Hi, next project: a six-axis robot arm that changes chuck jaws on CNC lathes. Our customers still do it by hand, and the machine stands idle meanwhile. Plan on 1,000 a year. It has to carry 13 kg, with the centre of that load up to 40 mm in front of the tool flange, and reach 1,388 mm from the waist axis to the wrist centre. Allow for 400 N at the flange in hard stops. I want at least 140°/s on the three big axes, 330°/s on the wrist axes and ±0.1 mm repeatability. The bare arm should turn 170° each way. In the jaw cell, lathe and jaw rack lie within 80° either side.

It stands on our usual plate: four M12 on a 250 mm square, two 8 mm pins 270 mm apart. The tool side is ISO 9409-1-40-4-M6. Ship it with valves and a quick-change gripper that holds our 1.4 kg test bar (50 mm, with a 42 mm waist, 25.2 mm wide). Keep it under 160 kg complete, and under 400 mm wide at the shoulder, cables included, because it stands in a narrow gap. Halls are dry, 5 to 40 °C. There's 5 bar air, and our 200 V controller has its own cabinet. Nothing may drop if power or air fails. A fitter should be able to change any motor without pulling the wiring out or taking the arm off the floor.

We have the usual machine builder's shop: laser, press brake, welding, lathes, mills, gear cutting, grinding, paint and plating. Outside we can call on forges, moulders, extruders, thermoformers, all kinds of foundry, and the normal drive and bearing suppliers.

The designer's answer:

**What 13 kg asks of each axis**

The load weighs 127.5 N. With the arm stretched level, its centre is 1.395 m from the shoulder axis, 0.83 m from the elbow and 0.137 m from the wrist's bend axis. That gives 178, 106 and 17.5 N m. By estimate the links add about 270 N m at the shoulder, 80 at the elbow and 2 at the bend axis, so the drives must hold roughly 450, 190 and 20 N m. The 400 N stop sets the peaks: 400 × 1.355 = 542 N m at the shoulder before the links.

**Where the 1,388 mm comes from**

The shoulder axis stands 130 mm ahead of the waist. The upper arm is 565 long, and the wrist centre is √(690² + 65²) = 693 from the elbow. Together they make 1,388. A shoulder directly over the waist would need 130 mm more arm and another 17 N m for the payload alone. The 65 mm elbow offset lifts the hollow roll axis above the elbow motor.

**A shoulder that fits the gap**

A motor outside the shoulder is easy to reach. But the reducer ends 137 mm from the middle, and a 130 mm motor behind it would reach 267. With 168 on the harness side, that makes 435 mm, which is too wide. So the motor lies inside the upper arm's hub, between two cheeks. The far cheek holds the reducer. The near one holds a sleeve, on which the hub runs with a thin ball bearing, and the harness passes between sleeve and motor. The width is 314 mm over the covers. The elbow repeats this one size down.

A 1,500 W motor gives 4.8 N m at 3,000 rpm. Through 160:1 at 80% efficiency that is 611 N m, and the cycloidal reducer is rated at 600. The elbow has 750 W and 125:1, for about 235 N m. Peaks are 1,500 and 610 N m.

Twelve M8 hold the shoulder reducer's carrier by friction: 12 × 29 kN × 0.15 × 59 mm = 3,080 N m, twice the peak. They go into steel inserts, so that they can have full torque in an aluminium arm.

**A waist with a hole through it**

A motor on the waist axis would block the harness. It therefore hangs 75 mm behind, and a 23-tooth pinion drives a 77-tooth gear on a hollow 32.54:1 reducer, 109:1 in all. The reducer's main bearing takes 1,764 N m of tilt. The 400 N stop uses 594 of that, and the rest is for the links.

A fixed stop does not fit. The travel of 340°, two crushing strokes of 12° and a 16 mm pin (9°) already exceed a full turn. So the pin meets the tab of a loose ring and takes it along for up to 27.5° each way, and the stop comes at ±193°. Steel cups bear the drive's peak of 1,225 N m / 0.103 m = 12 kN. In an overrun they should fold at about 28 kN and take 580 J in 21 mm. They are then renewed, for which the shoulder must be lifted off the base.

**Keeping motors out of the wrist**

A flange motor in the wrist would be simplest. It is 114 mm long. If it lay ahead of the bend axis, reducer and flange would put the tool face about 171 mm out, and the payload would ask 127.5 × 0.211 = 27 N m of a 25 N m reducer. If it lay across that axis, its power and encoder lines would still have to cross a joint that bends through 240°. Instead both wrist motors lie across the forearm, and belts run along its sides. A mitre pair on the bend axis turns the last reducer, and the tool face comes at 97 mm.

The roll axis carries the whole forearm in bending: 400 N × 0.518 m = 207 N m plus its weight. It gets a hollow cycloidal unit good for 550 N m of tilt. Bend and flange axes use 50:1 strain-wave units.

**Castings, and what they ask for**

Base and shoulder are cast iron, the shoulder's ductile. Iron is stiff, and here it does not load the shoulder drive. The skirt under the shoulder and the castings beyond it are A356 aluminium, at little more than a third of iron's density. At 1,000 a year, sand casting suits these hollow, forked shapes. Sand cores form their rooms. Die casting could not release the enclosed rooms, and welding would mean jigging every hub and fork. The patterns need 1.2° of draft and 2.5 mm of stock on machined faces. Both bores of each fork are finished in one set-up, so that reducer and support bearing share an axis.

The three cover shapes are used twice each, 2,000 a year, which justifies moulding them in PC-ABS. Lids and plates are laser-cut steel. Sleeves, tubes and flanges are turned.

For warm running, the large bearing rings sit 0.04% tight in aluminium. The metals differ by about 10 millionths per kelvin, so the rings stay tight to about 40 K above room temperature.

**Wiring that bends only where it should**

One bundle carries power, encoder lines, signals and two air lines. Clamps hold it on both sides of the first four joints. It twists in long free lengths at waist and roll, and bends in open loops at shoulder and elbow. Connectors before the shoulder and before the elbow split it into three sections. Sleeve and bearing pass over the plug, so a shoulder or elbow motor comes out past the wiring. For the elbow, the plug must first be drawn up out of the upper arm.

**Holding the bar**

The bought changer stays locked without air. A turned neck joins it to a two-jaw gripper, whose 25 mm thick fingers sit in the bar's waist. A non-return valve and a 45 N spring keep the grip if air fails, and the bar weighs 13 N. Two valves ride in a box on the forearm.

**Building and servicing it**

Build runs upward from the base. Upper arm and elbow housing are each lowered between their cheeks, and the reducer is pushed through the far one. Motor, bearing and sleeve follow from the near side. The roll motor enters through the elbow's top, and two plugged holes behind it reach its plate screws. Wrist motors come out sideways once their covers are off. For the flange axis's motor, the valve box is unscrewed first. For all three, the hand is propped beforehand. Before a shoulder or elbow motor is removed, the arm must be propped, since its brake goes with it. In case the prop slips or is forgotten, each of these joints needs a locking pin through both links. The 6 mm pin that sets its zero already passes there, but only with the upper arm upright or the elbow folded; how a joint with a dead motor gets there, and whether that pin can hold the arm or must be thicker, is still to be worked out.

**Check against the brief**

- Reach: met, 1,388 mm, in the jaw cell too. A cable outside the arm for spare signals would keep the elbow bent by 64° or more and leave about 1,230 mm. So there is none, and valves and sensors are wired through the arm.
- Payload at 40 mm, any tool included in the 13 kg: met on estimated link masses, about 450 of 600 N m at the shoulder, 190 of 235 at the elbow and 20 of 25 at the bend axis. The supplied changer and gripper weigh about 4 kg and reach far out, so held level they may carry only about 2 kg in the fingers. What the jaws weigh is still to be asked.
- 400 N stop: the drives' peaks cover it with the links' weight: 812 of 1,500 N m at the shoulder, 396 of 610 at the elbow, 41 of 56 at the bend axis. What braking the links adds is still to be worked out. The iron shoulder is the tight spot, with an estimate just under 80 MPa. Grey iron has a fatigue limit near 85, and six per cent is too little for the casting that holds up the arm. So it is poured in ductile iron 400-15, which bears about 120 even when notched: 120 / 80 = 1.5. To be tested.
- Speed: the ratios allow 164°/s or more on the big axes and 375 or more at the wrist, if the motors run briefly to 6,000 rpm. To be tested.
- Repeatability: to be tested. The waist gears have 0.16 mm of play, which is 0.12 mm at the wrist centre at full reach, so the controller approaches positions from one side.
- Rotation: met, ±190° for 170° asked, in the jaw cell too. There the flange keeps to ±90°, because of the hoses and cable from the valve box to the changer.
- Mass: 137 kg is budgeted, and the link estimates add up to 145. Both are under 160. To be weighed.
- Width: met, 314 of 400 mm, with all cables at the shoulder inside.
- Foot, flange, 200 V and 5 bar: met. Four 14 mm holes for M12 on a 250 mm square, two 8 mm pin holes 270 mm apart; four M6 on a 40 mm circle; 200 V motors; gripper rated at 5 bar.
- Temperature: to be tested, with grease and belts. The large bearing rings stay tight up to about 60 °C, so in a 40 °C hall a joint may warm itself by only 20 K. A hub with a motor inside may exceed that, so its warming must be worked out and the fit tightened if need be.
- Test bar: its waist leaves the fingers 0.1 mm on each side. The grip in fast moves is to be tested.
- Power or air failure: every motor has a spring-applied brake, and grip and changer hold. The brakes' ratings are not shown yet: the shoulder's must hold 450 / 160 = 2.8 N m, the elbow's 190 / 125 = 1.5. To be tested.
- Motor change: met for the shoulder and both wrist motors. To be tested for the roll motor, which must be lifted out past the unclipped bundle. Missed for the elbow motor, whose plug must first be drawn out of the upper arm: its connector must move up into the near cheek, which may have to be deeper. Missed for the waist motor, which comes out downward, so the arm must leave the floor. The base needs a side door for it and enough height to lower the pinion clear; both have to be worked out, with the stiffness they cost.

Other weak spots are mine too. The rear shoulder buffers have little to spare in a full-speed overrun. They must take 220 J in 11 mm; if the maker's force curve doesn't show that, they must grow. The last three axes have software limits only. Whether an overrun tears the bundle at the roll axis has to be calculated; if so, it needs a stop. The first elbow and forearm castings may have small voids, so they are X-rayed before they are machined.

The model that follows has no locking pins, no side door in the base and no connector in the elbow's near cheek yet. The pins hold up its release, and so do base and upper arm, whose patterns would otherwise be made twice.

design.py (build123d, millimetres) builds the pieces and their assembly, and ends with product, the parts list, where each made piece names the folder of its shop programs. Its other words: bodies: what moves as one, the first standing still; joins: how the copies of a body hold; joints: a tree, each at 0 in the pose drawn; stops: copies that meet at the end of a range; couples: gears, screws, belts and cables; followers: pushed along until they touch; cables: drawn only; order: each copy with the way it comes from, and how far; show: about six seconds of the product at work; stands: false if it is held, hung or bolted down; mounted: what a wall, door or bench holds; pushed: stays until it is moved on; yearly: how many are made in a year; spec: the ratings, loads, sizes and flows of such a product; drives: what moves each axis; tools: tool points with their payload. Part 1 of 5:

FILE: design.py
"""Six-axis arm, 13 kg, 1,388 mm reach, with the valve box and gripper of a jaw changing cell."""
from dataclasses import dataclass
from functools import cache
from math import acos, asin, atan2, cos, degrees, hypot, pi, radians, sin, sqrt, tan

from build123d import *


# ---------------------------------------------------------------- axes and pose
J2_X, J2_Z = 130, 450  # shoulder axis, ahead of J1 and above the mounting face
UPPER_ARM = 565  # J2 to J3
ELBOW_OFFSET = 65  # J3 to the line of J4
FOREARM = 690  # J3 to the wrist centre, along J4
HAND = 97  # wrist centre to the flange
LEAN, DIP = -1, 18.5  # upper arm from upright, forearm below level; the flange looks straight down

WORLD = Location()
ARM = Pos(J2_X, 0, J2_Z) * Rot(0, LEAN, 0)
ELBOW = ARM * Pos(0, 0, UPPER_ARM) * Rot(0, DIP - LEAN, 0)
FORE = ELBOW * Pos(0, 0, ELBOW_OFFSET)
WRIST = FORE * Pos(FOREARM, 0, 0) * Rot(0, 90 - DIP, 0)

FRONT, REAR, FAR, NEAR, UP, DOWN = (1, 0, 0), (-1, 0, 0), (0, 1, 0), (0, -1, 0), (0, 0, 1), (0, 0, -1)
STANDING = (Align.CENTER, Align.CENTER, Align.MIN)

# ---------------------------------------------------------------- shop sizes
DRAFT = 1.2  # sand castings, from the parting at y = 0
STOCK = 2.5  # on cast faces that are machined
PRINT = 35  # length of a core print
EDGE = 8  # radius on the long edges of the links
SLIP = 0.02  # a pilot is this much under its H7 bore
WIDE_SLIP = 0.1  # and this much under a bore that is too wide for the boring head
FLOAT = 0.5  # a support bearing stands this far off its journal's shoulder, since the reducer locates the link
JOURNAL_FIT = 0.01  # a journal is this much over its inner ring: k5
SLEEVE_FIT = 0.04  # an aluminium sleeve is this much under an inner ring that stands still to its load; 30 K of warmth closes it
GRIP_FIT = 0.02  # the seat of a small bearing or of a pin is this much under it
WARM_GRIP = 0.0004  # of its diameter, a large outer ring is tight in aluminium, which holds it to 40 K above the room; C4 play allows for it
PITCH = {3: 0.5, 4: 0.7, 5: 0.8, 6: 1, 8: 1.25, 10: 1.5}
CLEARANCE = {3: 3.4, 4: 4.5, 5: 5.5, 6: 6.6, 8: 9, 10: 11}
CAP_HEAD = {3: (5.5, 2.5), 4: (7, 3), 5: (8.5, 4), 6: (10, 5), 8: (13, 6), 10: (16, 8)}  # ISO 4762: head, key
KEYS = {3: (1.2, 1.4), 4: (1.5, 1.8), 5: (2, 2.3)}  # DIN 6885, by width: height above the shaft, depth in the hub
INSERT, INSERT_SUNK = {6: (9, 1, 12, 8.5), 8: (12, 1.5, 15, 11.2)}, 0.5  # self-tapping steel inserts: outside thread, pitch, length, hole in cast aluminium; they lie below the face
SLOT_ROOM = 1  # a dowel's slot is this much longer than wide
ORIGIN_PIN = 6  # passed through two links, it sets the zero of their axis


# ---------------------------------------------------------------- outlines and machined features
def facing(at, way, turn=0):
    """A place whose z points along way; its x is the link's x, or its y where way runs along x."""
    return Plane(at, x_dir=FAR if abs(way[0]) > 0.5 else FRONT, z_dir=way).location * Rot(0, 0, turn)


def spots(place, points):
    return tuple(tuple(round(v, 3) for v in (place * Pos(u, w)).position) for u, w in points)


def polar(r, angle):
    return r * cos(radians(angle)), r * sin(radians(angle))


def ring(pcd, count, start=0):
    return [polar(pcd / 2, start + 360 * k / count) for k in range(count)]


def grouped(pcd, spread, start=0, groups=4):
    """Groups of three, between the crankshafts of a cycloidal reducer."""
    return [polar(pcd / 2, start + 360 * k / groups + spread * j) for k in range(groups) for j in (-1, 0, 1)]


def corner(r, angle, radius):
    """A circle at r that touches the radius at angle: from the side of the x axis, or as a hollow from the other."""
    return (*polar(r, angle - degrees(asin(radius / r)) * angle / abs(angle)), radius)


def swung(at, angle):
    """A point of a fork, from its axis, as the link between its cheeks sees it at that angle."""
    return tuple(round(v, 3) for v in (Rot(0, -angle, 0) * Pos(at)).position)


def grid(us, vs):
    return [(u, v) for u in us for v in vs]


def oblong(u0, u1, v0, v1, r):
    return ((u1 - r, v0 + r, r), (u1 - r, v1 - r, r), (u0 + r, v1 - r, r), (u0 + r, v0 + r, r))


def contour(circles, grow=0):
    """The arcs (start, middle, end, radius) of the line that runs anticlockwise round circles (u, v, r); r < 0 is a hollow."""
    normals = []
    for (u0, v0, r0), (u1, v1, r1) in zip(circles, circles[1:] + circles[:1]):
        normals.append(atan2(v1 - v0, u1 - u0) - acos((r0 - r1) / hypot(u1 - u0, v1 - v0)))
    arcs = []
    for k, (u, v, r) in enumerate(circles):
        first = normals[k - 1]
        sweep = (normals[k] - first) % (2 * pi) - (2 * pi if r < 0 else 0)
        if r >= 0 and r + grow <= 0:  # a sharp corner
            reach = (r + grow) / cos(sweep / 2)
            tip = (u + reach * cos(first + sweep / 2), v + reach * sin(first + sweep / 2))
            arcs.append((tip, tip, tip, 0))
        else:
            arcs.append((*[(u + (r + grow) * cos(first + sweep * f), v + (r + grow) * sin(first + sweep * f)) for f in (0, 0.5, 1)], r + grow))
    return arcs


def outline(circles, grow=0):
    with BuildSketch() as sketch:
        with BuildLine():
            if len(circles) == 1:
                CenterArc(circles[0][:2], circles[0][2] + grow, 0, 360)
            else:
                arcs = contour(circles, grow)
                for (start, middle, end, r), following in zip(arcs, arcs[1:] + arcs[:1]):
                    if r:
                        ThreePointArc(start, middle, end)
                    Line(end, following[0])
        make_face()
    return sketch.sketch


def drawn(circles, half, edge=0, grow=0, draft=DRAFT):
    """A side view (x, z) drawn both ways from the parting, with draft and rounded edges."""
    with BuildPart() as body:
        extrude(Plane.XZ * outline(circles, grow), amount=half, both=True, taper=draft)
        if edge:
            sides = body.faces().sort_by(Axis.Y)
            fillet(sides[0].edges() + sides[-1].edges(), edge)
    return body.part


def side_wall(circles, y0, y1, grow=0, draft=DRAFT):
    """A side view (x, z) drawn from y0 to y1, narrowing that way."""
    with BuildPart() as body:
        extrude(Plane.XZ * outline(circles, grow), amount=abs(y1 - y0), taper=draft)
    return Pos(0, y0, 0) * (body.part if y1 < y0 else body.part.mirror(Plane.XZ))


def rod(at, way, d, length, end_d=None, mode=Mode.ADD):
    """Adds a cylinder or cone that stands on at, to the part being built."""
    with Locations(facing(at, way)):
        if end_d is None:
            Cylinder(d / 2, length, align=STANDING, mode=mode)
        else:
            Cone(d / 2, end_d / 2, length, align=STANDING, mode=mode)


def turned(profile, mode=Mode.ADD):
    """Revolves a half section (diameter, z) about z, in the part being built."""
    with BuildSketch(Plane.XZ) as section:
        with BuildLine():
            Polyline(*[(d / 2, z) for d, z in profile], close=True)
        make_face()
    revolve(section.sketch, Axis.Z, mode=mode)


@dataclass(frozen=True)
class Holes:
    """Like holes: their mouths, the way out of the face, and a counterbore (diameter, height) above the mouth."""
    at: tuple
    way: tuple
    d: float
    depth: float
    pitch: float = 0
    through: bool = True
    sink: tuple = ()
    reamed: bool = False

    @property
    def drilled(self):
        return self.depth + (0 if self.through else 2 * self.pitch + 1.5 * self.reamed)

    @property
    def drill(self):
        return round(round(self.d) - 0.2 if self.reamed else self.d - self.pitch, 2)

    def places(self, lift=0):
        return [facing(p, self.way) * Pos(0, 0, lift) for p in self.at]

    def tools(self):
        steps = [(self.d, self.depth + 0.5 * self.through, 0.5)]
        if self.drilled > self.depth:
            steps.append((self.drill, self.drilled, 0))
        if self.sink:
            steps.append((self.sink[0], 0, self.sink[1]))
        return [Solid.make_cylinder(d / 2, below + above).moved(p) for d, below, above in steps for p in self.places(-below)]

    def threads(self):
        return [{"male": False, "d": self.d, "pitch": self.pitch, "from": list(a.position), "to": list(b.position)} for a, b in zip(self.places(), self.places(-self.depth))]


def tapped(at, way, points, m, depth, through=False, sink=(), pitch=0):
    return Holes(spots(facing(at, way), points), way, m, depth, pitch or PITCH[m], through, sink)


def for_inserts(at, way, points, m, depth):
    return Holes(spots(facing(at, way), points), way, INSERT[m][3], depth)


def passing(at, way, points, m, depth, sink=()):
    return Holes(spots(facing(at, way), points), way, CLEARANCE[m], depth, sink=sink)


def reamed(at, way, points, d, depth, through=False):
    return Holes(spots(facing(at, way), points), way, round(d, 2), depth, through=through, reamed=True)


@dataclass(frozen=True)
class Bore:
    """A round seat: depth below its mouth with a lead-in, and cleared for over above it. cored: what is open before."""
    at: tuple
    way: tuple
    d: float
    depth: float
    over: float = 0.5
    lead: float = 0
    cored: float = 0

    def tools(self):
        place, r = facing(self.at, self.way), self.d / 2
        tools = [Solid.make_cylinder(r, self.depth + self.over).moved(place * Pos(0, 0, -self.depth))]
        if self.lead:
            tools.append(Solid.make_cone(r - 0.2, r + self.lead, self.lead + 0.2).moved(place * Pos(0, 0, -self.lead - 0.2)))
        return tools


@dataclass(frozen=True)
class Flat:
    """A milled face within an outline, cleared for over above it."""
    at: tuple
    way: tuple
    circles: tuple
    over: float

    def tools(self):
        place = facing(self.at, self.way)
        return [Solid.extrude(outline(self.circles).face(), (0, 0, self.over)).moved(place)]


def slot(at, way, length, width, over):
    """A groove with round ends, along the v of its face; at lies on its floor."""
    return Flat(at, way, ((0, (length - width) / 2, width / 2), (0, (width - length) / 2, width / 2)), over)


def dowel_slot(at, way, point, d, depth, angle):
    """It holds a dowel across and leaves it room along angle, toward the pilot or dowel that locates the piece"""
    (u, v), (du, dv), r = point, polar(SLOT_ROOM / 2, angle), (d + SLIP) / 2
    return Flat(tuple(p - depth * w for p, w in zip(at, way)), way, ((u + du, v + dv, r), (u - du, v - dv, r)), depth + 0.5)


def machine(*features):
    """Cuts holes, bores and flats out of the part being built."""
    for feature in features:
        add(feature.tools(), mode=Mode.SUBTRACT)


# ---------------------------------------------------------------- motors and reducers, all
@dataclass(frozen=True)
class Motor:
    """AC servo motor with brake and absolute encoder; its face is z = 0 and its shaft points up."""
    watts: int
    square: float
    flange: float
    pilot: float
    spigot: float  # height of the pilot
    pcd: float
    screw: int
    shaft: float
    shaft_length: float
    key: float
    stator: float
    brake: tuple
    encoder: tuple
    grams: int

    @property
    def bolts(self):
        return ring(self.pcd, 4, 45)

    @property
    def length(self):
        return self.stator + self.brake[1] + self.encoder[1]

    @property
    def wet(self):
        """It closes a grease room: its pilot carries an O-ring, and its shaft a collar and an end screw for a gear."""
        return self.watts >= 750

    @property
    def o_ring(self):
        return self.pilot - 2 * O_RING_CORD

    @property
    def posts(self):
        """Tapped holes round the brake, in the end shield of a wet motor."""
        return ring(self.brake[0] + 10, 3, 90)


MOTOR_1500 = Motor(1500, 100, 10, 95, 7, 115, 8, 16, 32, 5, 72, (76, 32), (56, 26), 5900)
MOTOR_750 = Motor(750, 80, 8, 70, 7, 90, 6, 14, 30, 5, 72, (58, 30), (50, 26), 3400)
MOTOR_200 = Motor(200, 60, 8, 50, 2, 70, 4, 11, 21, 4, 58, (48, 28), (42, 22), 1300)
MOTOR_150 = Motor(150, 40, 6, 30, 2, 46, 3, 8, 21, 3, 68, (34, 26), (34, 20), 800)
SHAFT_COLLAR, O_RING_CORD, PILOT_GROOVE = 8, 2, (2.6, 2.8)  # from the motor's face, wide
GREASE_THREAD, GREASE_SINK = (10, 1), (18, 9)

FORK_GAP, HUB_FACE, CARRIER_FACE = 72, 69, 67  # half widths at J2 and J3
CARRIER_PIN_ANGLE, CASE_PIN_ANGLE = 33.5, 90  # between a carrier's screw and a motor's; below the axis, where the cheek has room for a cutter

# Rubber-lined P-clips squeeze the harness on both sides of J1 to J4
WIDE_CLIP, MIDDLE_CLIP, NARROW_CLIP, CLIP_WALL, CLIP_LEGS, CLIP_WIDTH, CLIP_SCREW = 19, 18, 15, 2.3, 1.8, 12, 5
SHORT_PILLAR, CLIP_SPACER, SHORT_SPACER = 45, 20, 5
HARNESS_POST = (4, 7, 75, 8)  # thread, hexagon, length, stud; three on the J2 and on the J3 motor carry the plate of the clip that turns with it
# The harness parts at a connector before J2 and at one before J3, so that sleeve and bearing come off over its plug and free the motor
SOCKET_BODY, SOCKET_BACK, SOCKET_FLANGE, SOCKET_BOLTS, SOCKET_BOSS = oblong(-25, 25, -13, 13, 3), 10, 3, [(-34, 0), (34, 0)], 13
PLUG_HOOD, PLUG_TOP, GLAND, GLAND_HEIGHT, GLAND_END = oblong(-28, 28, -16, 16, 4), 33, 26, 19, 26  # its gland clamps the lines


@dataclass(frozen=True)
class Pivot:
    """J2 and J3: the reducer's case sits in the far cheek, its carrier and the motor on the hub, a sleeve and bearing on the near side."""
    motor: Motor
    boss: float  # diameter of the hub's faces
    wall: float  # y of the motor's face
    carrier: float
    carrier_pcd: float
    carrier_screw: int
    o_ring: float
    length: float
    case: float
    flange: tuple  # diameter, thickness
    case_pcd: float
    case_screw: int
    seat: float  # y of the flange's seat
    opening: float  # the motor passes through it
    bearing: tuple
    sleeve: tuple  # bore, pilot, flange, bolt circle
    sleeve_seat: float
    screw_sink: float  # of the carrier's screws
    dowel: tuple  # diameter, length; half of it is pressed in
    clip: tuple  # on the motor: size, distance from the axis, lean from the link's z, spacer

    @property
    def carrier_bolts(self):
        return grouped(self.carrier_pcd, 20)

    @property
    def case_bolts(self):
        return ring(self.case_pcd, 16, 11.25)

    @property
    def sleeve_bolts(self):
        return ring(self.sleeve[3], 6, 30)

    @property
    def carrier_pin(self):
        return [polar(self.carrier_pcd / 2, CARRIER_PIN_ANGLE)]

    @property
    def case_pin(self):
        return [polar(self.case_pcd / 2, CASE_PIN_ANGLE)]

    @property
    def grease_ports(self):
        return ring(58, 2, 45)

    @property
    def clip_place(self):
        """On the harness plate."""
        size, distance, lean, _ = self.clip
        return Rot(0, 0, -lean) * Pos(clip_reach(size), distance, PLATE)


J2 = Pivot(MOTOR_1500, 154, 50, 136, 118, 8, 100, 70, 150, (183, 22), 167, 8, 94, 132, (110, 140, 16), (100, 142, 170, 157), 86, 11.5, (8, 20), (WIDE_CLIP, 28, 0, CLIP_SPACER))
J3 = Pivot(MOTOR_750, 136, 52, 100, 86, 6, 72, 59, 113, (133, 15), 123, 5, 90, 107, (90, 115, 13), (82, 117, 142, 130), 86, 7, (5, 16), (MIDDLE_CLIP, 10, 10, SHORT_SPACER))
SLEEVE_FLANGE, SLEEVE_SCREW, PULLER_NOTCH, SLEEVE_LINER = 8, 5, 14, 2
SLEEVE_LEDGE, LINER_END, BARB, BARB_ROOM = FORK_GAP + 1, FORK_GAP + 4, 0.4, 0.2  # the liner's barb snaps behind a ledge in the sleeve


@dataclass(frozen=True)
class Wave:
    """Closed wrist reducer with its roller bearing; the flange stands on z = 0 and the output looks up."""
    flange: tuple  # diameter, thickness
    pcd: float
    screws: int
    body: float
    back: float  # body below the flange
    front: float  # height of the output face
    output: float
    output_bolts: tuple
    output_screw: int
    shaft: float  # input
    shaft_length: float  # below the body
    key: float
    pin: tuple  # its place on the output
    dowel: tuple
    bore: float = 0
    spigot: tuple = ()  # on the output, in place of its recess

    @property
    def bolts(self):
        return ring(self.pcd, self.screws, 180 / self.screws)


J4_WAVE = Wave((115, 9), 105, 12, 96, 27.5, 21, 86, tuple(ring(57, 12)), 5, 42, 6, 0, polar(37, 15), (4, 12), 29)  # cycloidal, for the forearm's tilting moment
J5_WAVE = Wave((88, 6), 78, 8, 68, 0, 35, 56, tuple(ring(30, 8, 22.5)), 5, 11, 19, 4, (23, 0), (4, 12), spigot=(18, 5))
J6_WAVE = Wave((80, 7), 71, 6, 62, 32, 13, 48, tuple(ring(38, 8, 22.5)), 3, 8, 28, 3, (-19, 0), (3, 10))
J4_RATIO, WAVE_RATIO, WAVE_SCREW, WAVE_RECESS = 55, 50, 4, (20, 2.5)
J4_INPUT_BOLTS = ring(35.5, 6)

# HTD 3M belts, 9 wide
BELT_PITCH, BELT_WIDTH, BELT_LAND, BELT_BACK, GROOVE_DEPTH, GROOVE_WIDTH = 3, 9, 0.38, 0.8, 1.3, 2
SMALL_TEETH, LARGE_TEETH = 30, 48
PULLEY_GAP, PULLEY_HUB, PULLEY_RIM, PULLEY_FACE = 3.5, (22, 6), 1, 10
BELT_LINE = PULLEY_GAP + PULLEY_HUB[1] + PULLEY_RIM + PULLEY_FACE / 2  # from a motor's face
J4_CENTRES, J5_CENTRES, J6_CENTRES = 53.3, 134.7, 198  # belts of 225, 387 and 486
PLATE = 4  # motor plates and harness plates

# Polyurethane buffers stand just past both limits of J2 and J3
LARGE_BUFFER, BUFFER, SMALL_BUFFER, BUFFER_STUD = (50, 30), (40, 30), (30, 25), (8, 10)


def clip_reach(d):
    """From the middle of a clip's bundle to its screw."""
    return d / 2 + 7.5


def bearing_seat(bearing):
    return round(bearing[1] * (1 - WARM_GRIP), 2)


def buffer_thread(at, way):
    return tapped(at, way, [(0, 0)], BUFFER_STUD[0], BUFFER_STUD[1] + 2)


def socket_cuts(place, way):
    """The faced and tapped tops of the two bosses that carry a harness socket."""
    seats = spots(place, SOCKET_BOLTS)
    return {f"socket seat {k + 1}": Bore(at, way, SOCKET_BOSS + 5, 0, STOCK + 1) for k, at in enumerate(seats)} | {"socket screws": Holes(seats, way, 5, 11, PITCH[5], False)}


# ---------------------------------------------------------------- covers
COVER_WALL, COVER_DRAFT, COVER_EDGE, COVER_HEIGHT = 3, 2, 8, 13
FOAM, GASKET, COVER_STOP = 1.5, 1, 8  # collars round the screws stop the cover when its foam is squeezed to 1
COVER_SCREW, COVER_SINK, COVER_BOSS = 4, 8.5, 15
COVER_HOLE = 4.8  # ISO 273 coarse, for the scatter of a long moulding
CHEEK_BOSS, CHEEK_BOSS_DEPTH = 9.5, 18  # the bosses for these screws are small enough for the cheek's wall to feed them


@dataclass(frozen=True)
class Cheek:
    """An egg-shaped fork cheek: radius big about its axis, small about a point length away, which leans back from below."""
    centre: tuple
    big: float
    small: float
    length: float
    lean: float
    rims: tuple  # y of the covers' seats, near and far
    wall: float
    screws: tuple  # across, along the egg

    def rim(self, side):
        return self.rims[side > 0]

    def point(self, across, along):
        (u, v), (p, q) = polar(across, -self.lean), polar(along, 90 - self.lean)
        return self.centre[0] + u + p, self.centre[1] + v + q

    @property
    def circles(self):
        return ((*self.centre, self.big), (*self.point(0, -self.length), self.small))

    @property
    def cover(self):
        less = (self.rims[0] - FORK_GAP) * tan(radians(DRAFT))
        return ((0, 0, round(self.big - less, 1)), (0, -self.length, round(self.small - less, 1)))

    def place(self, side):
        way = FAR if side > 0 else NEAR
        return facing((self.centre[0], side * self.rim(side), self.centre[1]), way, 180 + self.lean if side > 0 else -self.lean)


def paired(*points):
    return tuple(dict.fromkeys((s * u, v) for u, v in points for s in (1, -1)))


SHOULDER_CHEEK = Cheek((J2_X, J2_Z), 110, 88, 101, 29, (154, 132), 8, paired((0, 99), (89, 43), (89, -57), (52, -158)))
ARM_CHEEK = Cheek((0, UPPER_ARM), 98, 64, 208, 11.5, (118, 118), 7, paired((0, 88), (86, -16), (64, -146), (0, -262)))

# ---------------------------------------------------------------- base
FOOT, FOOT_HEIGHT, FOOT_PITCH, FOOT_HOLE, FOOT_SEAT = 300, 24, 250, 14, 19  # four M12
BASE_BODY, BASE_HALF, BASE_WALL = oblong(-143, 135, 10, 200, 0), 110, 11  # below the collar
BOX_BACK, BOX_TOP, BOX_HALF = -235, 152, 85  # connector box
COLLAR = ((128, -100, 10), (128, 100, 10), (0, 16, 120), (-104, 104, 15), (-140, 86, 10), (-140, -86, 10), (-104, -104, 15), (0, -16, 120))
COLLAR_SIDE = oblong(-145, 137, 178, 214, 0)
WAIST, J1_SEAT = 256, 224  # diameter of the turning skirt; top of the base
# J1 drive
J1_CASE, J1_FLANGE, J1_CASE_PCD, J1_SPIGOT, J1_BOTTOM, J1_O_RING = 182, (222, 22), 206, 12, 203, 185
J1_CARRIER, J1_FACE, J1_CARRIER_PCD, J1_CARRIER_FOOT, GEAR_ROOM = 150, 281, 98, 136, 141
OUTLET = -55  # the harness leaves the J1 tube this way, between two groups of screws
J1_CASE_BOLTS, J1_CARRIER_BOLTS = ring(J1_CASE_PCD, 12, 15), grouped(J1_CARRIER_PCD, 20, OUTLET + 60, 3)
J1_CASE_PIN, J1_CARRIER_PIN, J1_VENT, J1_DOWEL = [(J1_CASE_PCD / 2, 0)], [polar(J1_CARRIER_PCD / 2, OUTLET + 108)], polar(J1_CARRIER_PCD / 2, OUTLET + 240), (8, 20)
J1_BORE, J1_INPUT, J1_INPUT_FLANGE, J1_GEAR_BOLTS, J1_RATIO = 37, 50, (72, 196), ring(60, 6), 32.54
# J1 stop: a pin under the shoulder takes the tab of a loose ring along until, at 193 degrees each way, it meets a steel cup on a dowelled block.
# The cup bears the 12 kN of the drive's peak. In an overrun it folds at about 28 kN, and takes the 580 J of rotor, stretched arm and payload in 21, or 12 degrees; it is then renewed
STOP_AT, STOP_TAB, STOP_SWING, STOP_PIN, STOP_PIN_DEPTH = -90, 10, 27.5, (16, 40), 33  # the tab's place and half width, in degrees
STOP_RING_SEAT, STOP_RING_FROM, STOP_RING_THICK, STOP_BLOCK_TOP = 164, 257, 20, 270
CUP, CUP_WALL, CUP_LENGTH, CUP_FLOOR, CUP_RADIUS, CUP_Z, CUP_LEAD = 14, 2, 40, 3, 101, 263, 6  # it stands square to the tab so many degrees into its stroke
STOP_TURNS, STOP_DOWEL, STOP_DOWEL_OUT, STOP_DOWEL_ANGLE = (STOP_AT + 90, STOP_AT - 90), (8, 20), 8, 24
STOP_DOWELS = [polar(J1_CASE_PCD / 2, turn + side * STOP_DOWEL_ANGLE) for turn in STOP_TURNS for side in (-1, 1)]
MODULE, PINION_TEETH, GEAR_TEETH, BACKLASH = 1.5, 23, 77, 0.08
J1_MOTOR_AT = (-MODULE * (PINION_TEETH + GEAR_TEETH) / 2, 0, 160)
GEAR_FLOOR, GEAR_BEARING, TUBE_SEAL = 183, (45, 58, 7), (35, 47, 7)
J1_TUBE_FLANGE, J1_TUBE_BOLTS = (60, 3), ring(50, 3, OUTLET + 60)
TUBE_O_RING = 38  # under the tube's flange, it closes the top of the grease room
GREASE_AT, GREASE_PORTS = (0, 128, 191), [(-35, 0), (35, 0)]  # nipple and drain; the vent is on top of the reducer
BASE_CLIP_AT = (20, -BASE_HALF, 62)  # opposite the service opening
FOOT_PINS, J1_ORIGIN, J1_TICK = [(0, -135), (0, 135)], (-138, 0), (7, 7, 2)  # the tick: x, length on each side of the seam, width
HATCH, HATCH_DEPTH, HATCH_BOLTS = oblong(-141, 108, -98, 98, 12), 6, grid((-110, -15, 80), (-88, 88))
PANEL_AT, PANEL, PANEL_BOLTS = (BOX_BACK, 0, 86), oblong(-80, 80, -60, 60, 6), grid((-72, 0, 72), (-53, 53))
DOOR_AT, DOOR, DOOR_BOLTS = (-192, -BOX_HALF + STOCK, 86), oblong(-41, 41, -58, 58, 6), grid((-22, 22), (-50, 50))
SERVICE_AT, SERVICE, SERVICE_BOLTS = (0, BASE_HALF + 2, 100), oblong(-48, 48, -70, 70, 6), grid((-42, 42), (-48, 48))  # carries the battery board
BASE_CUTS = {
    "foot": Flat((0, 0, 0), DOWN, oblong(-175, 175, -175, 175, 25), 12),
    "hatch": Flat((0, 0, HATCH_DEPTH), DOWN, HATCH, HATCH_DEPTH),
    "hatch screws": tapped((0, 0, HATCH_DEPTH), DOWN, HATCH_BOLTS, 4, 10),
    "foot holes": Holes(spots(WORLD, grid((-FOOT_PITCH / 2, FOOT_PITCH / 2), (-FOOT_PITCH / 2, FOOT_PITCH / 2))), DOWN, FOOT_HOLE, FOOT_HEIGHT),
    "foot pins": reamed((0, 0, 0), DOWN, FOOT_PINS, 8, FOOT_HEIGHT, through=True),
    "motor seat": Flat(J1_MOTOR_AT, DOWN, oblong(-54, 110, -54, 54, 25), STOCK + 1),
    "motor pilot": Bore(J1_MOTOR_AT, DOWN, MOTOR_1500.pilot, MOTOR_1500.spigot + 0.5, lead=0.8, cored=40),
    "motor screws": tapped(J1_MOTOR_AT, DOWN, MOTOR_1500.bolts, 8, 17),
    "seal": Bore((0, 0, J1_MOTOR_AT[2]), DOWN, TUBE_SEAL[1], TUBE_SEAL[2], lead=0.5, cored=36),
    "top": Bore((0, 0, J1_SEAT), UP, WAIST + 14, 0, 2 * STOCK + 0.5, cored=J1_CASE - 10),
    "reducer": Bore((0, 0, J1_SEAT), UP, J1_CASE, J1_SPIGOT + 1, lead=0.8, cored=GEAR_ROOM),
    "bearing": Bore((0, 0, GEAR_FLOOR), UP, GEAR_BEARING[1] + SLIP, GEAR_BEARING[2] + FLOAT, lead=0.5, cored=36),  # G7: the outer ring floats, since the reducer locates the gear
    "ring relief": Bore((0, 0, GEAR_FLOOR - GEAR_BEARING[2] - FLOAT), UP, GEAR_BEARING[1] - 5, 1, cored=36),
    "reducer screws": tapped((0, 0, J1_SEAT), UP, J1_CASE_BOLTS, 8, 15),
    "reducer dowel": dowel_slot((0, 0, J1_SEAT), UP, J1_CASE_PIN[0], J1_DOWEL[0], J1_DOWEL[1] / 2 + 1, 0),
    "origin": reamed((0, 0, COLLAR_SIDE[1][1]), UP, [J1_ORIGIN], ORIGIN_PIN, 7),
    "tick": slot((J1_TICK[0], 0.8 - WAIST / 2, J1_SEAT - 2), NEAR, J1_TICK[1], J1_TICK[2], 3),
    "panel": Flat(PANEL_AT, REAR, oblong(-115, 115, -100, 100, 25), 2 * STOCK),
    "panel screws": tapped(PANEL_AT, REAR, PANEL_BOLTS, 4, 9),
    "door": Flat(DOOR_AT, NEAR, oblong(-75, 42, -100, 100, 25), STOCK + 1),
    "door screws": tapped(DOOR_AT, NEAR, DOOR_BOLTS, 4, 8.5, through=True),
    "clip screw": tapped(BASE_CLIP_AT, NEAR, [(0, 0)], CLIP_SCREW, BASE_WALL, through=True),
    "service seat": Flat(SERVICE_AT, FAR, oblong(-52, 52, -76, 76, 12), STOCK + 1),
    "service screws": tapped(SERVICE_AT, FAR, SERVICE_BOLTS, 4, 8),
    "grease ports": tapped(GREASE_AT, FAR, GREASE_PORTS, GREASE_THREAD[0], 10, sink=(16, 7), pitch=GREASE_THREAD[1]),
    "grease ways": Holes(spots(facing(GREASE_AT, FAR), GREASE_PORTS), FAR, GREASE_THREAD[0] - GREASE_THREAD[1], 71),
}
for name, way in (("far", FAR), ("near", NEAR)):
    for end, u in (("front", FOOT_PITCH / 2 + 10), ("rear", -FOOT_PITCH / 2 - 10)):
        BASE_CUTS[f"{name} {end} bolt seat"] = Flat((u, way[1] * (BASE_HALF + 1.5), FOOT_SEAT + 20), way, oblong(-36, 36, -20, 20, 12), FOOT / 2 - BASE_HALF)

# ---------------------------------------------------------------- skirt and shoulder
SKIRT = ((121, -90, 12), (123, 0, 12), (121, 90, 12), (0, 0, WAIST / 2))
SKIRT_BOTTOM, SKIRT_TOP, SKIRT_WALL = 226, 278, 9
SKIRT_BOLTS, SKIRT_PINS, SKIRT_DOWEL = paired((52, 120), (66, -100)), [(125, 0), (-120, 0)], (4, 12)  # the bolts: y, x
SKIRT_LUG = (-152, 22, 262)  # end, half width, top; it takes J1's origin pin
NOSE_TOP, DECK, FLOOR, DUCT_ROOF = 290, 314, 293, 311
FLANK_BLEND, NOSE_BLEND = 40, 20  # radii at the roots of the cheeks, behind and in front
DUCT_NEAR, DUCT_FAR = 92, 68  # the duct opens into the near cheek; the far one carries J2's torque and stands on the floor
TURRET = ((-135, 270, 0), (150, 270, 0), (150, 340, 0), (60, 340, 0), (12, 430, 0), (-44, 393, -FLANK_BLEND), (-135, 283, 0))
LID, LID_WINDOW, LID_BOLTS = 140, 116, ring(129, 3)
TRANSPORT_X, TRANSPORT_SEAT, TRANSPORT_BOLTS = -42, 114, (292, 316)  # for the lifting brackets
J2_BUFFER_WAY, J2_BUFFER_Y = (0.8, 0, 0.6), 26
J2_FRONT_BUFFERS = [(101.5, side * J2_BUFFER_Y, 305) for side in (-1, 1)]  # the arm's hub clears their upper edges when it lies back
# The arm's back meets a hard pair at the rear with its rib, and has 11 of stroke before the lid, in which they take the 220 J of an overrun at full speed and load
J2_REAR_BUFFERS = {"rear": ((-94, 38, 296.5), LARGE_BUFFER), "middle": ((-90, -6, 301), SMALL_BUFFER)}  # seat, size
BUFFER_ROOM = 8  # over a sunk buffer's diameter, for its bulge
DECK_RAMP = ((-95, DECK), (-60, DECK + STOCK))  # the deck falls away behind the lid, out of that stroke
SHOULDER_EARTH = polar(47, OUTLET + 130)
CHANNEL_FLOOR, OUTLET_CLIP_AT = 289, (Rot(0, 0, OUTLET) * Pos(47, clip_reach(WIDE_CLIP))).position
J2_ORIGIN = 96  # above its axis, under the far cover; the pin goes in with the upper arm upright
J2_DRAIN, J2_DOT, J2_ZERO_PAD = (16, -123), 90, oblong(J2_X + 104, J2_X + 111, J2_Z - 5, J2_Z + 19, 1)  # from its axis; y of a dot on the far cheek; a pad for the zero mark on the near one
SOCKET_X, SOCKET_Z = SHOULDER_CHEEK.point(0, -152)
SHOULDER_SOCKET = facing((SOCKET_X, -124, SOCKET_Z), NEAR, -SHOULDER_CHEEK.lean)  # over the duct's mouth


def cheek_cuts(cheek, pivot, depth, through=False):
    """Cover seats on both cheeks, the reducer's seat in the far one and the sleeve's in the near one. depth: of the reducer's threads."""
    (x, z), cuts = cheek.centre, {}
    for name, side, way in (("far", 1, FAR), ("near", -1, NEAR)):
        flip = -side  # a far face is seen upside down
        egg = tuple((u, flip * v, r + 25) for u, v, r in cheek.circles)
        cuts[f"{name} rim"] = Flat((0, side * cheek.rim(side), 0), way, egg, STOCK + 1)
        cuts[f"{name} cover screws"] = Holes(spots(cheek.place(side), cheek.screws), way, COVER_SCREW, 10, PITCH[COVER_SCREW], False)
    seat, sleeve = (x, pivot.seat, z), (x, -pivot.sleeve_seat, z)
    return cuts | {
        "reducer seat": Bore(seat, FAR, pivot.flange[0] + 2, 0, cheek.rim(1) - pivot.seat + 1, cored=pivot.case - 10),
        "reducer": Bore(seat, FAR, pivot.case, pivot.seat - FORK_GAP + 1, lead=0.8, cored=pivot.case - 2 * STOCK),
        "reducer screws": tapped(seat, FAR, pivot.case_bolts, pivot.case_screw, depth, through),
        "reducer dowel": dowel_slot(seat, FAR, pivot.case_pin[0], pivot.dowel[0], pivot.dowel[1] / 2 + 1, CASE_PIN_ANGLE),
        "sleeve seat": Bore(sleeve, NEAR, pivot.sleeve[2] + 2, 0, STOCK + 1, cored=pivot.sleeve[1] - 10),
        "sleeve": Bore(sleeve, NEAR, pivot.sleeve[1], pivot.sleeve_seat - FORK_GAP + 1, lead=0.8, cored=pivot.sleeve[1] - 2 * STOCK),
        "sleeve screws": tapped(sleeve, NEAR, pivot.sleeve_bolts, SLEEVE_SCREW, pivot.sleeve_seat - FORK_GAP, through=True),
    }


def hub_cuts(pivot):
    """The carrier's pilot and the motor's seat in the far wall of a hub, the bearing's seat in the near one."""
    motor, face, thick = pivot.motor, (0, CARRIER_FACE, 0), CARRIER_FACE - pivot.wall
    return {
        "far hub face": Bore((0, HUB_FACE, 0), FAR, pivot.boss + 6, 0, STOCK + 1, cored=motor.pilot - 10),
        "carrier": Bore((0, HUB_FACE, 0), FAR, pivot.carrier, HUB_FACE - CARRIER_FACE, lead=0.5, cored=motor.pilot - 10),
        "motor pilot": Bore(face, FAR, motor.pilot, thick + 1, cored=motor.pilot - 2 * STOCK),
        "carrier screws": for_inserts(face, FAR, pivot.carrier_bolts, pivot.carrier_screw, thick),
        "motor screws": tapped(face, FAR, motor.bolts, motor.screw, thick, through=True),
        "carrier dowel": dowel_slot(face, FAR, pivot.carrier_pin[0], pivot.dowel[0], pivot.dowel[1] / 2 + 1, CARRIER_PIN_ANGLE),
        "near hub face": Bore((0, -HUB_FACE, 0), NEAR, pivot.boss + 6, 0, STOCK + 1, cored=pivot.opening - 10),
        "bearing": Bore((0, -HUB_FACE, 0), NEAR, bearing_seat(pivot.bearing), pivot.bearing[2], lead=0.8, cored=pivot.opening - 2 * STOCK),
        "opening": Bore((0, -HUB_FACE + pivot.bearing[2], 0), NEAR, pivot.opening, 9, cored=pivot.opening - 2 * STOCK),
        "motor seat": Bore((0, pivot.wall, 0), NEAR, pivot.opening - 1, 0, STOCK + 1, cored=motor.pilot - 10),
        "motor lead-in": Bore((0, pivot.wall, 0), NEAR, motor.pilot, 1.5, lead=1),
        **{f"{end} puller notch": Bore((side * (pivot.bearing[1] - PULLER_NOTCH - 1) / 2, pivot.bearing[2] - HUB_FACE, 0), NEAR, PULLER_NOTCH, 9) for end, side in (("front", 1), ("rear", -1))},
    }


SHOULDER_CUTS = cheek_cuts(SHOULDER_CHEEK, J2, 15.5) | socket_cuts(SHOULDER_SOCKET, NEAR) | {
    **{f"{name} transport screws": tapped((TRANSPORT_X, way[1] * TRANSPORT_SEAT, 0), way, [(0, -way[1] * z) for z in TRANSPORT_BOLTS], 8, 13, sink=(17, 14)) for name, way in (("near", NEAR), ("far", FAR))},
    "underside": Flat((0, 0, SKIRT_TOP), DOWN, tuple((u, v, r + 1.5) for u, v, r in SKIRT), 14),
    "J1 carrier": Bore((0, 0, SKIRT_TOP), DOWN, J1_CARRIER, J1_FACE - SKIRT_TOP, lead=0.8, cored=28),
    "tube": Bore((0, 0, J1_FACE), DOWN, J1_TUBE_FLANGE[0] + 2, FLOOR + STOCK - J1_FACE + 1, cored=30),
    "J1 carrier screws": passing((0, 0, J1_FACE), DOWN, [(u, -v) for u, v in J1_CARRIER_BOLTS], 10, FLOOR + STOCK - J1_FACE),
    "J1 dowel": reamed((0, 0, J1_FACE), DOWN, [(u, -v) for u, v in J1_CARRIER_PIN], J1_DOWEL[0] + SLIP, FLOOR + STOCK - J1_FACE, through=True),
    "vent": Holes(((*J1_VENT, J1_FACE),), DOWN, 16, FLOOR + STOCK - J1_FACE),
    "stop pin": Bore((*polar(J1_CASE_PCD / 2, STOP_AT + 180), SKIRT_TOP), DOWN, STOP_PIN[0] - GRIP_FIT, STOP_PIN_DEPTH, lead=0.5),
    "front skirt dowel": reamed((0, 0, SKIRT_TOP), DOWN, SKIRT_PINS[:1], SKIRT_DOWEL[0] + SLIP, SKIRT_DOWEL[1] / 2 + 1),
    "rear skirt dowel": dowel_slot((0, 0, SKIRT_TOP), DOWN, SKIRT_PINS[1], SKIRT_DOWEL[0], SKIRT_DOWEL[1] / 2 + 1, 0),
    "lid seat": Bore((0, 0, DECK), UP, LID + 2, 0, STOCK + 3, cored=LID_WINDOW - 4),
    "floor": Bore((0, 0, FLOOR), UP, LID_WINDOW - 1, 0, STOCK + 1, cored=J1_TUBE_FLANGE[0]),
    "lid screws": tapped((0, 0, DECK), UP, LID_BOLTS, 4, 7, through=True),
    "clip screw": tapped((0, 0, CHANNEL_FLOOR), UP, [tuple(OUTLET_CLIP_AT)[:2]], CLIP_SCREW, CHANNEL_FLOOR - J1_FACE, through=True),
    "earth screw": tapped((0, 0, FLOOR), UP, [SHOULDER_EARTH], 4, FLOOR - J1_FACE, through=True),
    "skirt screws": passing((0, 0, NOSE_TOP - 2), UP, [(x, y) for y, x in SKIRT_BOLTS], 5, NOSE_TOP - 2 - SKIRT_TOP, sink=(10, 25)),
    **{f"{name} buffer room": Bore(at, UP, d + BUFFER_ROOM, 0, DECK + 2 * STOCK - at[2]) for name, (at, (d, _)) in J2_REAR_BUFFERS.items()},
    **{f"{name} buffer": buffer_thread(at, UP) for name, (at, _) in J2_REAR_BUFFERS.items()},
    **{f"{name} buffer": buffer_thread(at, J2_BUFFER_WAY) for name, at in zip(("near", "far"), J2_FRONT_BUFFERS)},
    "origin": reamed((J2_X, FORK_GAP + SHOULDER_CHEEK.wall, J2_Z + J2_ORIGIN), FAR, [(0, 0)], ORIGIN_PIN, SHOULDER_CHEEK.wall, through=True),
    "drain": Holes(((J2_X + J2_DRAIN[0], FORK_GAP + SHOULDER_CHEEK.wall, J2_Z + J2_DRAIN[1]),), FAR, 6, SHOULDER_CHEEK.wall),
    "dot": Holes(((J2_X + SHOULDER_CHEEK.big, J2_DOT, J2_Z),), FRONT, 3, 2, through=False),
}
SKIRT_CUTS = {
    "top": Flat((0, 0, SKIRT_TOP), UP, tuple((u, v, r + 25) for u, v, r in SKIRT), STOCK + 1),
    "screws": tapped((0, 0, SKIRT_TOP), UP, [(x, y) for y, x in SKIRT_BOLTS], 5, 12),
    "dowels": reamed((0, 0, SKIRT_TOP), UP, SKIRT_PINS, SKIRT_DOWEL[0] - GRIP_FIT, SKIRT_DOWEL[1] / 2),
    "reducer room": Bore((0, 0, SKIRT_TOP), UP, J1_FLANGE[0] + 6, SKIRT_TOP - SKIRT_BOTTOM + 0.2, STOCK + 0.5, cored=J1_FLANGE[0] - 6),
    "origin": reamed((0, 0, SKIRT_LUG[2]), UP, [J1_ORIGIN], ORIGIN_PIN, SKIRT_LUG[2] - SKIRT_BOTTOM, through=True),
    "tick": slot((J1_TICK[0], 0.8 - WAIST / 2, SKIRT_BOTTOM + 2), NEAR, J1_TICK[1] + 4, J1_TICK[2], 3),
}

# ---------------------------------------------------------------- upper arm: x forward, z from J2 to J3
BEAM = ((-8, 0, 98), (60, -42, 26), (-6, 372, 26), (-52, 437, 24), (-82, 440, 16), (-2, 325, 120), (-2, 90, 120))
BEAM_HALF, BEAM_WALL, BEAM_RIBS = 66, 8, (130, 225)  # walls and ribs
SCOOP_AT, SCOOP_LEAN, SCOOP, SCOOP_FOLD = (66, 0, 272), 9, 80, 163  # the elbow's belly folds into it
J3_FOLD_AT, J3_FOLD_WAY, J3_BACK_AT = (-21, 0, 418), (0.936, 0, 0.352), (-60, 0, 464.5)  # seats of the buffers
J3_ORIGIN, J3_ORIGIN_ANGLE = (45, 0, -99), 155  # from its axis
# A hatch between the ribs opens the far side; clip and socket stand on the near wall, and face it
ARM_HATCH, ARM_WINDOW, ARM_HATCH_FACE = oblong(-100, 24, 122, 233, 10), oblong(-88, 12, 138, 217, 8), 64.5
RISER_X, CLIP_BOSS = -38, 14
ARM_SOCKET, ARM_CLIP_AT = facing((RISER_X, 4, 188), FAR, 180), (RISER_X + clip_reach(MIDDLE_CLIP), -46, 147)
CHEEK_CLIP_AT, CHEEK_CLIP_LEAN = (8, -104, UPPER_ARM - 160), 3  # in the near cheek, where the loop of J3 begins
ARM_CUTS = cheek_cuts(ARM_CHEEK, J3, J3.seat - FORK_GAP, through=True) | hub_cuts(J2) | socket_cuts(ARM_SOCKET, FAR) | {
    "fold buffer": buffer_thread(J3_FOLD_AT, J3_FOLD_WAY),
    "back buffer": buffer_thread(J3_BACK_AT, UP),
    "hatch seat": Flat((0, ARM_HATCH_FACE, 0), FAR, tuple((u, -v, r + 1) for u, v, r in ARM_HATCH[::-1]), STOCK),
    "hatch screws": tapped((RISER_X, ARM_HATCH_FACE, 0), FAR, grid((-48, 0, 48), [-z for z in BEAM_RIBS]), 4, 10),
    "beam clip screw": tapped(ARM_CLIP_AT, FAR, [(0, 0)], CLIP_SCREW, 10),
    "cheek clip screw": tapped(CHEEK_CLIP_AT, NEAR, [(0, 0)], CLIP_SCREW, 10),
    "J2 origin": reamed((0, BEAM_HALF, J2_ORIGIN), FAR, [(0, 0)], ORIGIN_PIN, 8),
    "J3 origin": reamed((J3_ORIGIN[0], FORK_GAP + ARM_CHEEK.wall, UPPER_ARM + J3_ORIGIN[2]), FAR, [(0, 0)], ORIGIN_PIN, ARM_CHEEK.wall, through=True),
}

# ---------------------------------------------------------------- elbow housing: x along J4, origin on J3
ELBOW_SIDE = ((0, 0, 74), (112, -62, -40), (200, 8, 30), (250, -30, -30), (290, 12, 12), (290, 118, 12), (14, 52, 78))
LINK_HALF, ELBOW_WALL, ELBOW_FRONT, SEAM = 63, 7, 266, 1
BELLY, BELLY_Z, BELLY_FROM, BELLY_TO = 80, -8, 30, 195
LUG_HALF, LUG_BOTTOM, LUG_FROM, LUG_TO = 14, -29, 232, 284  # zero lugs on both sides of the J4 seam
J4_ORIGIN, ZERO_PAD = -18, oblong(255, 263, 57, 79, 1)  # height of the hole in the lugs; a pad for the zero mark
ELBOW_TOP, ELBOW_LID, ELBOW_WINDOW = 127, oblong(2, 240, -58, 58, 8), oblong(52, 226, -46, 46, 10)
ELBOW_LID_BOLTS = grid((16, 112, 224), (-52, 52))
J4_SEAT, BULKHEAD, J4_MOTOR_FACE = 248, 232, 192
J4_MOTOR_AT, J4_PLATE_BOLTS = (J4_MOTOR_FACE, 0, ELBOW_OFFSET - J4_CENTRES), grid((-38, 38), (-10, 0))
J4_LUGS, J4_LUG_GAP = (J4_MOTOR_FACE + PLATE, 209), 30  # from and to in x; the plate is drawn against their backs
ACCESS_AT, ACCESS_HOLES, ACCESS_THREAD = (-62, 0, ELBOW_OFFSET - 5), [(-38, 0), (38, 0)], (20, 1.5)  # a driver reaches the plate's screws through them
ELBOW_PILLAR, ELBOW_ORIGIN = (78, LINK_HALF, ELBOW_OFFSET + clip_reach(NARROW_CLIP)), swung(J3_ORIGIN, J3_ORIGIN_ANGLE - 90)

ELBOW_CUTS = hub_cuts(J3) | {
    "pillar screw": passing(ELBOW_PILLAR, FAR, [(0, 0)], CLIP_SCREW, ELBOW_WALL),
    "front": Flat((ELBOW_FRONT, 0, 50), FRONT, oblong(-95, 95, -110, 110, 25), 2 * STOCK),
    "flange room": Bore((ELBOW_FRONT, 0, ELBOW_OFFSET), FRONT, J4_WAVE.flange[0] + 1, ELBOW_FRONT - J4_SEAT, lead=0.5, cored=J4_WAVE.body - 10),
    "J4 reducer": Bore((J4_SEAT, 0, ELBOW_OFFSET), FRONT, J4_WAVE.body, J4_SEAT - BULKHEAD + 1, lead=0.5, cored=J4_WAVE.body - 2 * STOCK),
    "J4 reducer screws": tapped((J4_SEAT, 0, ELBOW_OFFSET), FRONT, J4_WAVE.bolts, WAVE_SCREW, 9),
    "plate seat": Bore((J4_LUGS[0], 0, ELBOW_OFFSET), REAR, J4_WAVE.body - 1, 0, STOCK + 1.5),
    "plate screws": tapped((J4_LUGS[1], 0, ELBOW_OFFSET), FRONT, J4_PLATE_BOLTS, 4, J4_LUGS[1] - J4_LUGS[0], through=True),
    "access holes": tapped(ACCESS_AT, REAR, ACCESS_HOLES, ACCESS_THREAD[0], 10, through=True, sink=(25, 6), pitch=ACCESS_THREAD[1]),
    "J3 origin": reamed((ELBOW_ORIGIN[0], LINK_HALF, ELBOW_ORIGIN[2]), FAR, [(0, 0)], ORIGIN_PIN, 8),
    "J4 origin": reamed((ELBOW_FRONT, 0, J4_ORIGIN), FRONT, [(0, 0)], ORIGIN_PIN, 10),
    "top": Flat((0, 0, ELBOW_TOP), UP, oblong(-40, 241, -90, 90, 25), STOCK + 2),
    "lid screws": tapped((0, 0, ELBOW_TOP), UP, ELBOW_LID_BOLTS, 4, 10, through=True),
}

# ---------------------------------------------------------------- forearm: x along J4
ROOT, ROOT_WALL = ELBOW_FRONT + SEAM, 285
FOREARM_SIDE = ((245, -53.5, 12), (FOREARM, 0, 54), (245, 53.5, 12))
FOREARM_WALL, FOREARM_ROOM_HALF, CROTCH, CROTCH_HOLE, WRIST_GAP = 7, 53, 598, 70, 48
SIDE_FACE, SIDE_WINDOW = 61, oblong(468, 588, -33, 33, 6)  # under the covers
SIDE_COVER, SIDE_COVER_HEIGHT = ((454, -44, 12), (FOREARM, 0, 50.5), (454, 44, 12)), 26
SIDE_COVER_BOLTS = [(452, -46), (452, 46), (625, -42), (625, 42)]
J5_SEAT, J5_BEARING = 57, (60, 78, 10)
J5_MOTOR_AT, J6_MOTOR_AT = (FOREARM - J5_CENTRES, SIDE_FACE, 0), (FOREARM - J6_CENTRES, -SIDE_FACE, 0)
WRIST_PLATE_BOLTS = grid((-14, 14), (-41, 41))
J4_TUBE, J4_TUBE_COLLAR, J4_TUBE_END = (26, 22), (46, 3), 180
CROTCH_BOLTS = [(0, -44), (0, 44)]
SHELF_AT, SHELF_BOLTS = (530, 0, 60), grid((-22, 22), (-30,))
AIR_AT, AIR_PORTS, HAND_SOCKET_AT = (470, 0, 57), [(0, -14), (0, 14)], (545, 0, -55)
ROOT_HATCH, ROOT_WINDOW, ROOT_HATCH_BOLTS = oblong(292, 436, -44, 44, 6), oblong(304, 424, -30, 30, 6), grid((300, 364, 428), (-37, 37))  # on the far side
FOREARM_PILLAR, J5_ORIGIN = (408, -clip_reach(NARROW_CLIP)), 45  # on the hatch; ahead of J5
FOREARM_CUTS = {
    "hatch screws": tapped((0, SIDE_FACE, 0), FAR, ROOT_HATCH_BOLTS, 4, SIDE_FACE - FOREARM_ROOM_HALF, through=True),
    "J4 origin": reamed((ROOT, 0, J4_ORIGIN - ELBOW_OFFSET), REAR, [(0, 0)], ORIGIN_PIN, LUG_TO - ROOT, through=True),
    "J5 origin": reamed((FOREARM + J5_ORIGIN, -SIDE_FACE, 0), NEAR, [(0, 0)], 4, SIDE_FACE - WRIST_GAP, through=True),
    "root": Flat((ROOT, 0, -12), REAR, oblong(-95, 95, -110, 110, 25), 2 * STOCK),
    "output": Bore((ROOT, 0, 0), REAR, J4_WAVE.output, J4_SEAT + J4_WAVE.front - ROOT, lead=0.5, cored=32),
    "collar": Bore((J4_SEAT + J4_WAVE.front, 0, 0), REAR, J4_TUBE_COLLAR[0], J4_TUBE_COLLAR[1], cored=32),
    "cable way": Bore((J4_SEAT + J4_WAVE.front, 0, 0), REAR, 40, ROOT_WALL + STOCK + 1 - J4_SEAT - J4_WAVE.front, cored=35),
    "screw seat": Bore((ROOT_WALL, 0, 0), FRONT, 67, 0, STOCK + 1.5),
    "output screws": passing((J4_SEAT + J4_WAVE.front, 0, 0), REAR, J4_WAVE.output_bolts, J4_WAVE.output_screw, ROOT_WALL - J4_SEAT - J4_WAVE.front),
    "output dowel": reamed((J4_SEAT + J4_WAVE.front, 0, 0), REAR, [(J4_WAVE.pin[0], -J4_WAVE.pin[1])], J4_WAVE.dowel[0] - GRIP_FIT, J4_WAVE.dowel[1] / 2),
    "J5 seat": Bore((FOREARM, J5_SEAT, 0), FAR, J5_WAVE.flange[0] + 1, 0, 5, cored=J5_WAVE.body - 10),
    "J5 reducer": Bore((FOREARM, J5_SEAT, 0), FAR, J5_WAVE.body, J5_SEAT - WRIST_GAP + 1, lead=0.5, cored=J5_WAVE.body - 2 * STOCK),
    "J5 reducer screws": tapped((FOREARM, J5_SEAT, 0), FAR, J5_WAVE.bolts, WAVE_SCREW, J5_SEAT - WRIST_GAP, through=True),
    "J5 plate screws": tapped(J5_MOTOR_AT, FAR, WRIST_PLATE_BOLTS, 4, SIDE_FACE - FOREARM_ROOM_HALF, through=True),
    "board posts": tapped((J6_MOTOR_AT[0], SIDE_FACE, 0), FAR, WRIST_PLATE_BOLTS, 3, SIDE_FACE - FOREARM_ROOM_HALF, through=True),
    "J5 bearing": Bore((FOREARM, -SIDE_FACE, 0), NEAR, bearing_seat(J5_BEARING), SIDE_FACE - WRIST_GAP - 2, lead=0.5, cored=63),
    "J5 lip": Bore((FOREARM, -WRIST_GAP - 2, 0), NEAR, J5_BEARING[1] - 6, 3, cored=63),
    "J6 plate screws": tapped(J6_MOTOR_AT, NEAR, WRIST_PLATE_BOLTS, 4, SIDE_FACE - FOREARM_ROOM_HALF, through=True),
    "transport screw": tapped((277, -LINK_HALF, -6), NEAR, [(0, 0)], 6, 10),
    "shelf": Flat(SHELF_AT, UP, oblong(-45, 45, -65, 65, 10), STOCK + 1),
    "shelf screws": tapped(SHELF_AT, UP, SHELF_BOLTS, 5, 11, through=True),
    "air ports": tapped(AIR_AT, UP, AIR_PORTS, 10, 7, through=True, sink=(18, 5), pitch=1),
    "hand socket": tapped(HAND_SOCKET_AT, DOWN, [(0, 0)], 16, 7, through=True, sink=(22, 5), pitch=1.5),
    "crotch screws": tapped((CROTCH, 0, 0), FRONT, CROTCH_BOLTS, 4, 8, through=True),
}
for name, way, start in (("far", FAR, 290), ("near", NEAR, 440)):
    FOREARM_CUTS[f"{name} side"] = Flat((0, way[1] * SIDE_FACE, 0), way, oblong(start, 780, -90, 90, 25), STOCK)
    FOREARM_CUTS[f"{name} cover screws"] = tapped((0, way[1] * SIDE_FACE, 0), way, SIDE_COVER_BOLTS, 4, SIDE_FACE - WRIST_GAP, through=True)

# ---------------------------------------------------------------- wrist: x along J6, origin at the wrist centre
WRIST_SIDE, WRIST_HALF, NOSE, J6_SEAT, CAP_END = ((0, 0, 45), (52, -36, 10), (52, 36, 10)), 45.5, 90, 72, 93
J5_OUTPUT, J5_WALL = J5_SEAT + J5_WAVE.flange[1] - J5_WAVE.front, 22  # y
BOSS_PILOT, BOSS_FROM, BOSS_BOLTS = 40, 32, ring(48, 4, 45)
MITRE_BEARING, SHAFT_SEAL, SHAFT_BEARING = (12, 24, 6), (12, 22, 7), (10, 22, 6)  # from the gear room outward: in the grease, open toward it, and sealed for life
MITRE_TEETH, MITRE_BACK, MITRE_FACE, MITRE_BORE = 20, 30, 7, 8
BOSS_FACE = WRIST_HALF - 2
FLANGE_SEAL = (50, 58, 4)
FLANGE, FLANGE_RECESS, FLANGE_PCD, FLANGE_PIN = 50, (25, 6), 40, 6  # ISO 9409-1-40-4-M6
FLANGE_THICK = HAND - J6_SEAT - J6_WAVE.front
WRIST_PORT, NOSE_SCREW_AT, J6_ORIGIN = 43.5, 66.5, 56  # radius of the grease ports' seats; x of the nose's two screws and of its origin hole
NOSE_SCREWS = [Holes(((NOSE_SCREW_AT, y * NOSE / 2, z * NOSE / 2),), (0, y, z), 4, 6, PITCH[4], False) for y, z in (polar(1, 135), polar(1, 225))]
WRIST_CUTS = {
    "nose": Bore((J6_SEAT, 0, 0), FRONT, NOSE + 12, 0, STOCK + 2, cored=J6_WAVE.body - 10),
    "J6 reducer": Bore((J6_SEAT, 0, 0), FRONT, J6_WAVE.body, J6_WAVE.back + 0.5, lead=0.5, cored=36),
    "J6 reducer screws": tapped((J6_SEAT, 0, 0), FRONT, J6_WAVE.bolts, WAVE_SCREW, 11),
    "J5 room": Bore((0, WRIST_HALF, 0), FAR, J5_WAVE.body + 3, WRIST_HALF - J5_OUTPUT - 2, lead=0.5),
    "J5 output": Bore((0, J5_OUTPUT + 2, 0), FAR, J5_WAVE.output + 1, 2),
    "J5 pilot": Bore((0, J5_OUTPUT, 0), FAR, J5_WAVE.spigot[0], J5_OUTPUT - J5_WALL + STOCK + 0.5, lead=0.4),
    "J5 output screws": passing((0, J5_OUTPUT, 0), FAR, J5_WAVE.output_bolts, J5_WAVE.output_screw, J5_OUTPUT - J5_WALL),
    "boss seat": Bore((0, -BOSS_FACE, 0), NEAR, J5_BEARING[0] + 4, 0, 3, cored=30),
    "boss": Bore((0, -BOSS_FACE, 0), NEAR, BOSS_PILOT, BOSS_FACE + J5_WALL, lead=0.5, cored=35),
    "boss screws": tapped((0, -BOSS_FACE, 0), NEAR, BOSS_BOLTS, 4, 9),
    "J5 dowel": reamed((0, J5_OUTPUT, 0), FAR, [J5_WAVE.pin], J5_WAVE.dowel[0] - GRIP_FIT, J5_OUTPUT - J5_WALL + STOCK, through=True),
    "J5 origin": reamed((J5_ORIGIN, -WRIST_HALF, 0), NEAR, [(0, 0)], 4, 7),
    "J6 origin": reamed((J6_ORIGIN, 0, NOSE / 2), UP, [(0, 0)], 4, 7),  # a jig ties it to the flange's pin hole
    **{f"{name} grease port": tapped((0, -5, way[2] * WRIST_PORT), way, [(0, 0)], GREASE_THREAD[0], 8, True, (16, 3), GREASE_THREAD[1]) for name, way in (("upper", UP), ("lower", DOWN))},
    **{f"{name} nose screw": hole for name, hole in zip(("upper", "lower"), NOSE_SCREWS)},
}

# ---------------------------------------------------------------- the cell's tool, along J6 from the flange, and valve box
CHANGER, CHANGER_STEPS, NECK, NECK_FLANGE, NECK_END = 74, (39, 52, 73), 48, 10, 117
NECK_BOLTS, GRIPPER_BOLTS = ring(62, 4, 45), ring(36, 4, 45)
NECK_PILOTS, NECK_SPIGOT, NECK_PINS, NECK_DOWEL = (52, 25), 3, ((31, 0), (18, 0)), (4, 12)  # in the changer and in the gripper
SHEET, BEND = 2, 2
HOOD_WIDTH, HOOD_DEPTH, HOOD_HEIGHT, HOOD_TOP = 124, 132, 126, NECK_END - 2 * SHEET
HOOD_BOLTS, HOOD_SIDE_BOLT, HOOD_SPACER = [(0, -42), (0, 42)], HOOD_TOP + 18, 6
GRIPPER, GRIPPER_END, JAW_END = (HOOD_WIDTH - 2 * (SHEET + HOOD_SPACER), 50), 228, 240
JAW_STROKE, JAW_RESERVE, FINGER_LEAD = 12, 2, 1.5  # from the bar, to open and to shut; a chamfer that finds its waist
FINGER_THICK, FINGER_GAP, FINGER_WIDTH, FINGER_END = 25, 23, 52, 336
BAR, BAR_WAIST, BAR_AT = 50, 42, 312
VALVE_BOX = (443, 649, -130, -90, -54, 60)  # from and to in x, y and z
MANIFOLD_AT, MANIFOLD_BOLTS, MANIFOLD_BASE = (530, -113, SHELF_AT[2]), [(-28, 0), (28, 0)], 16
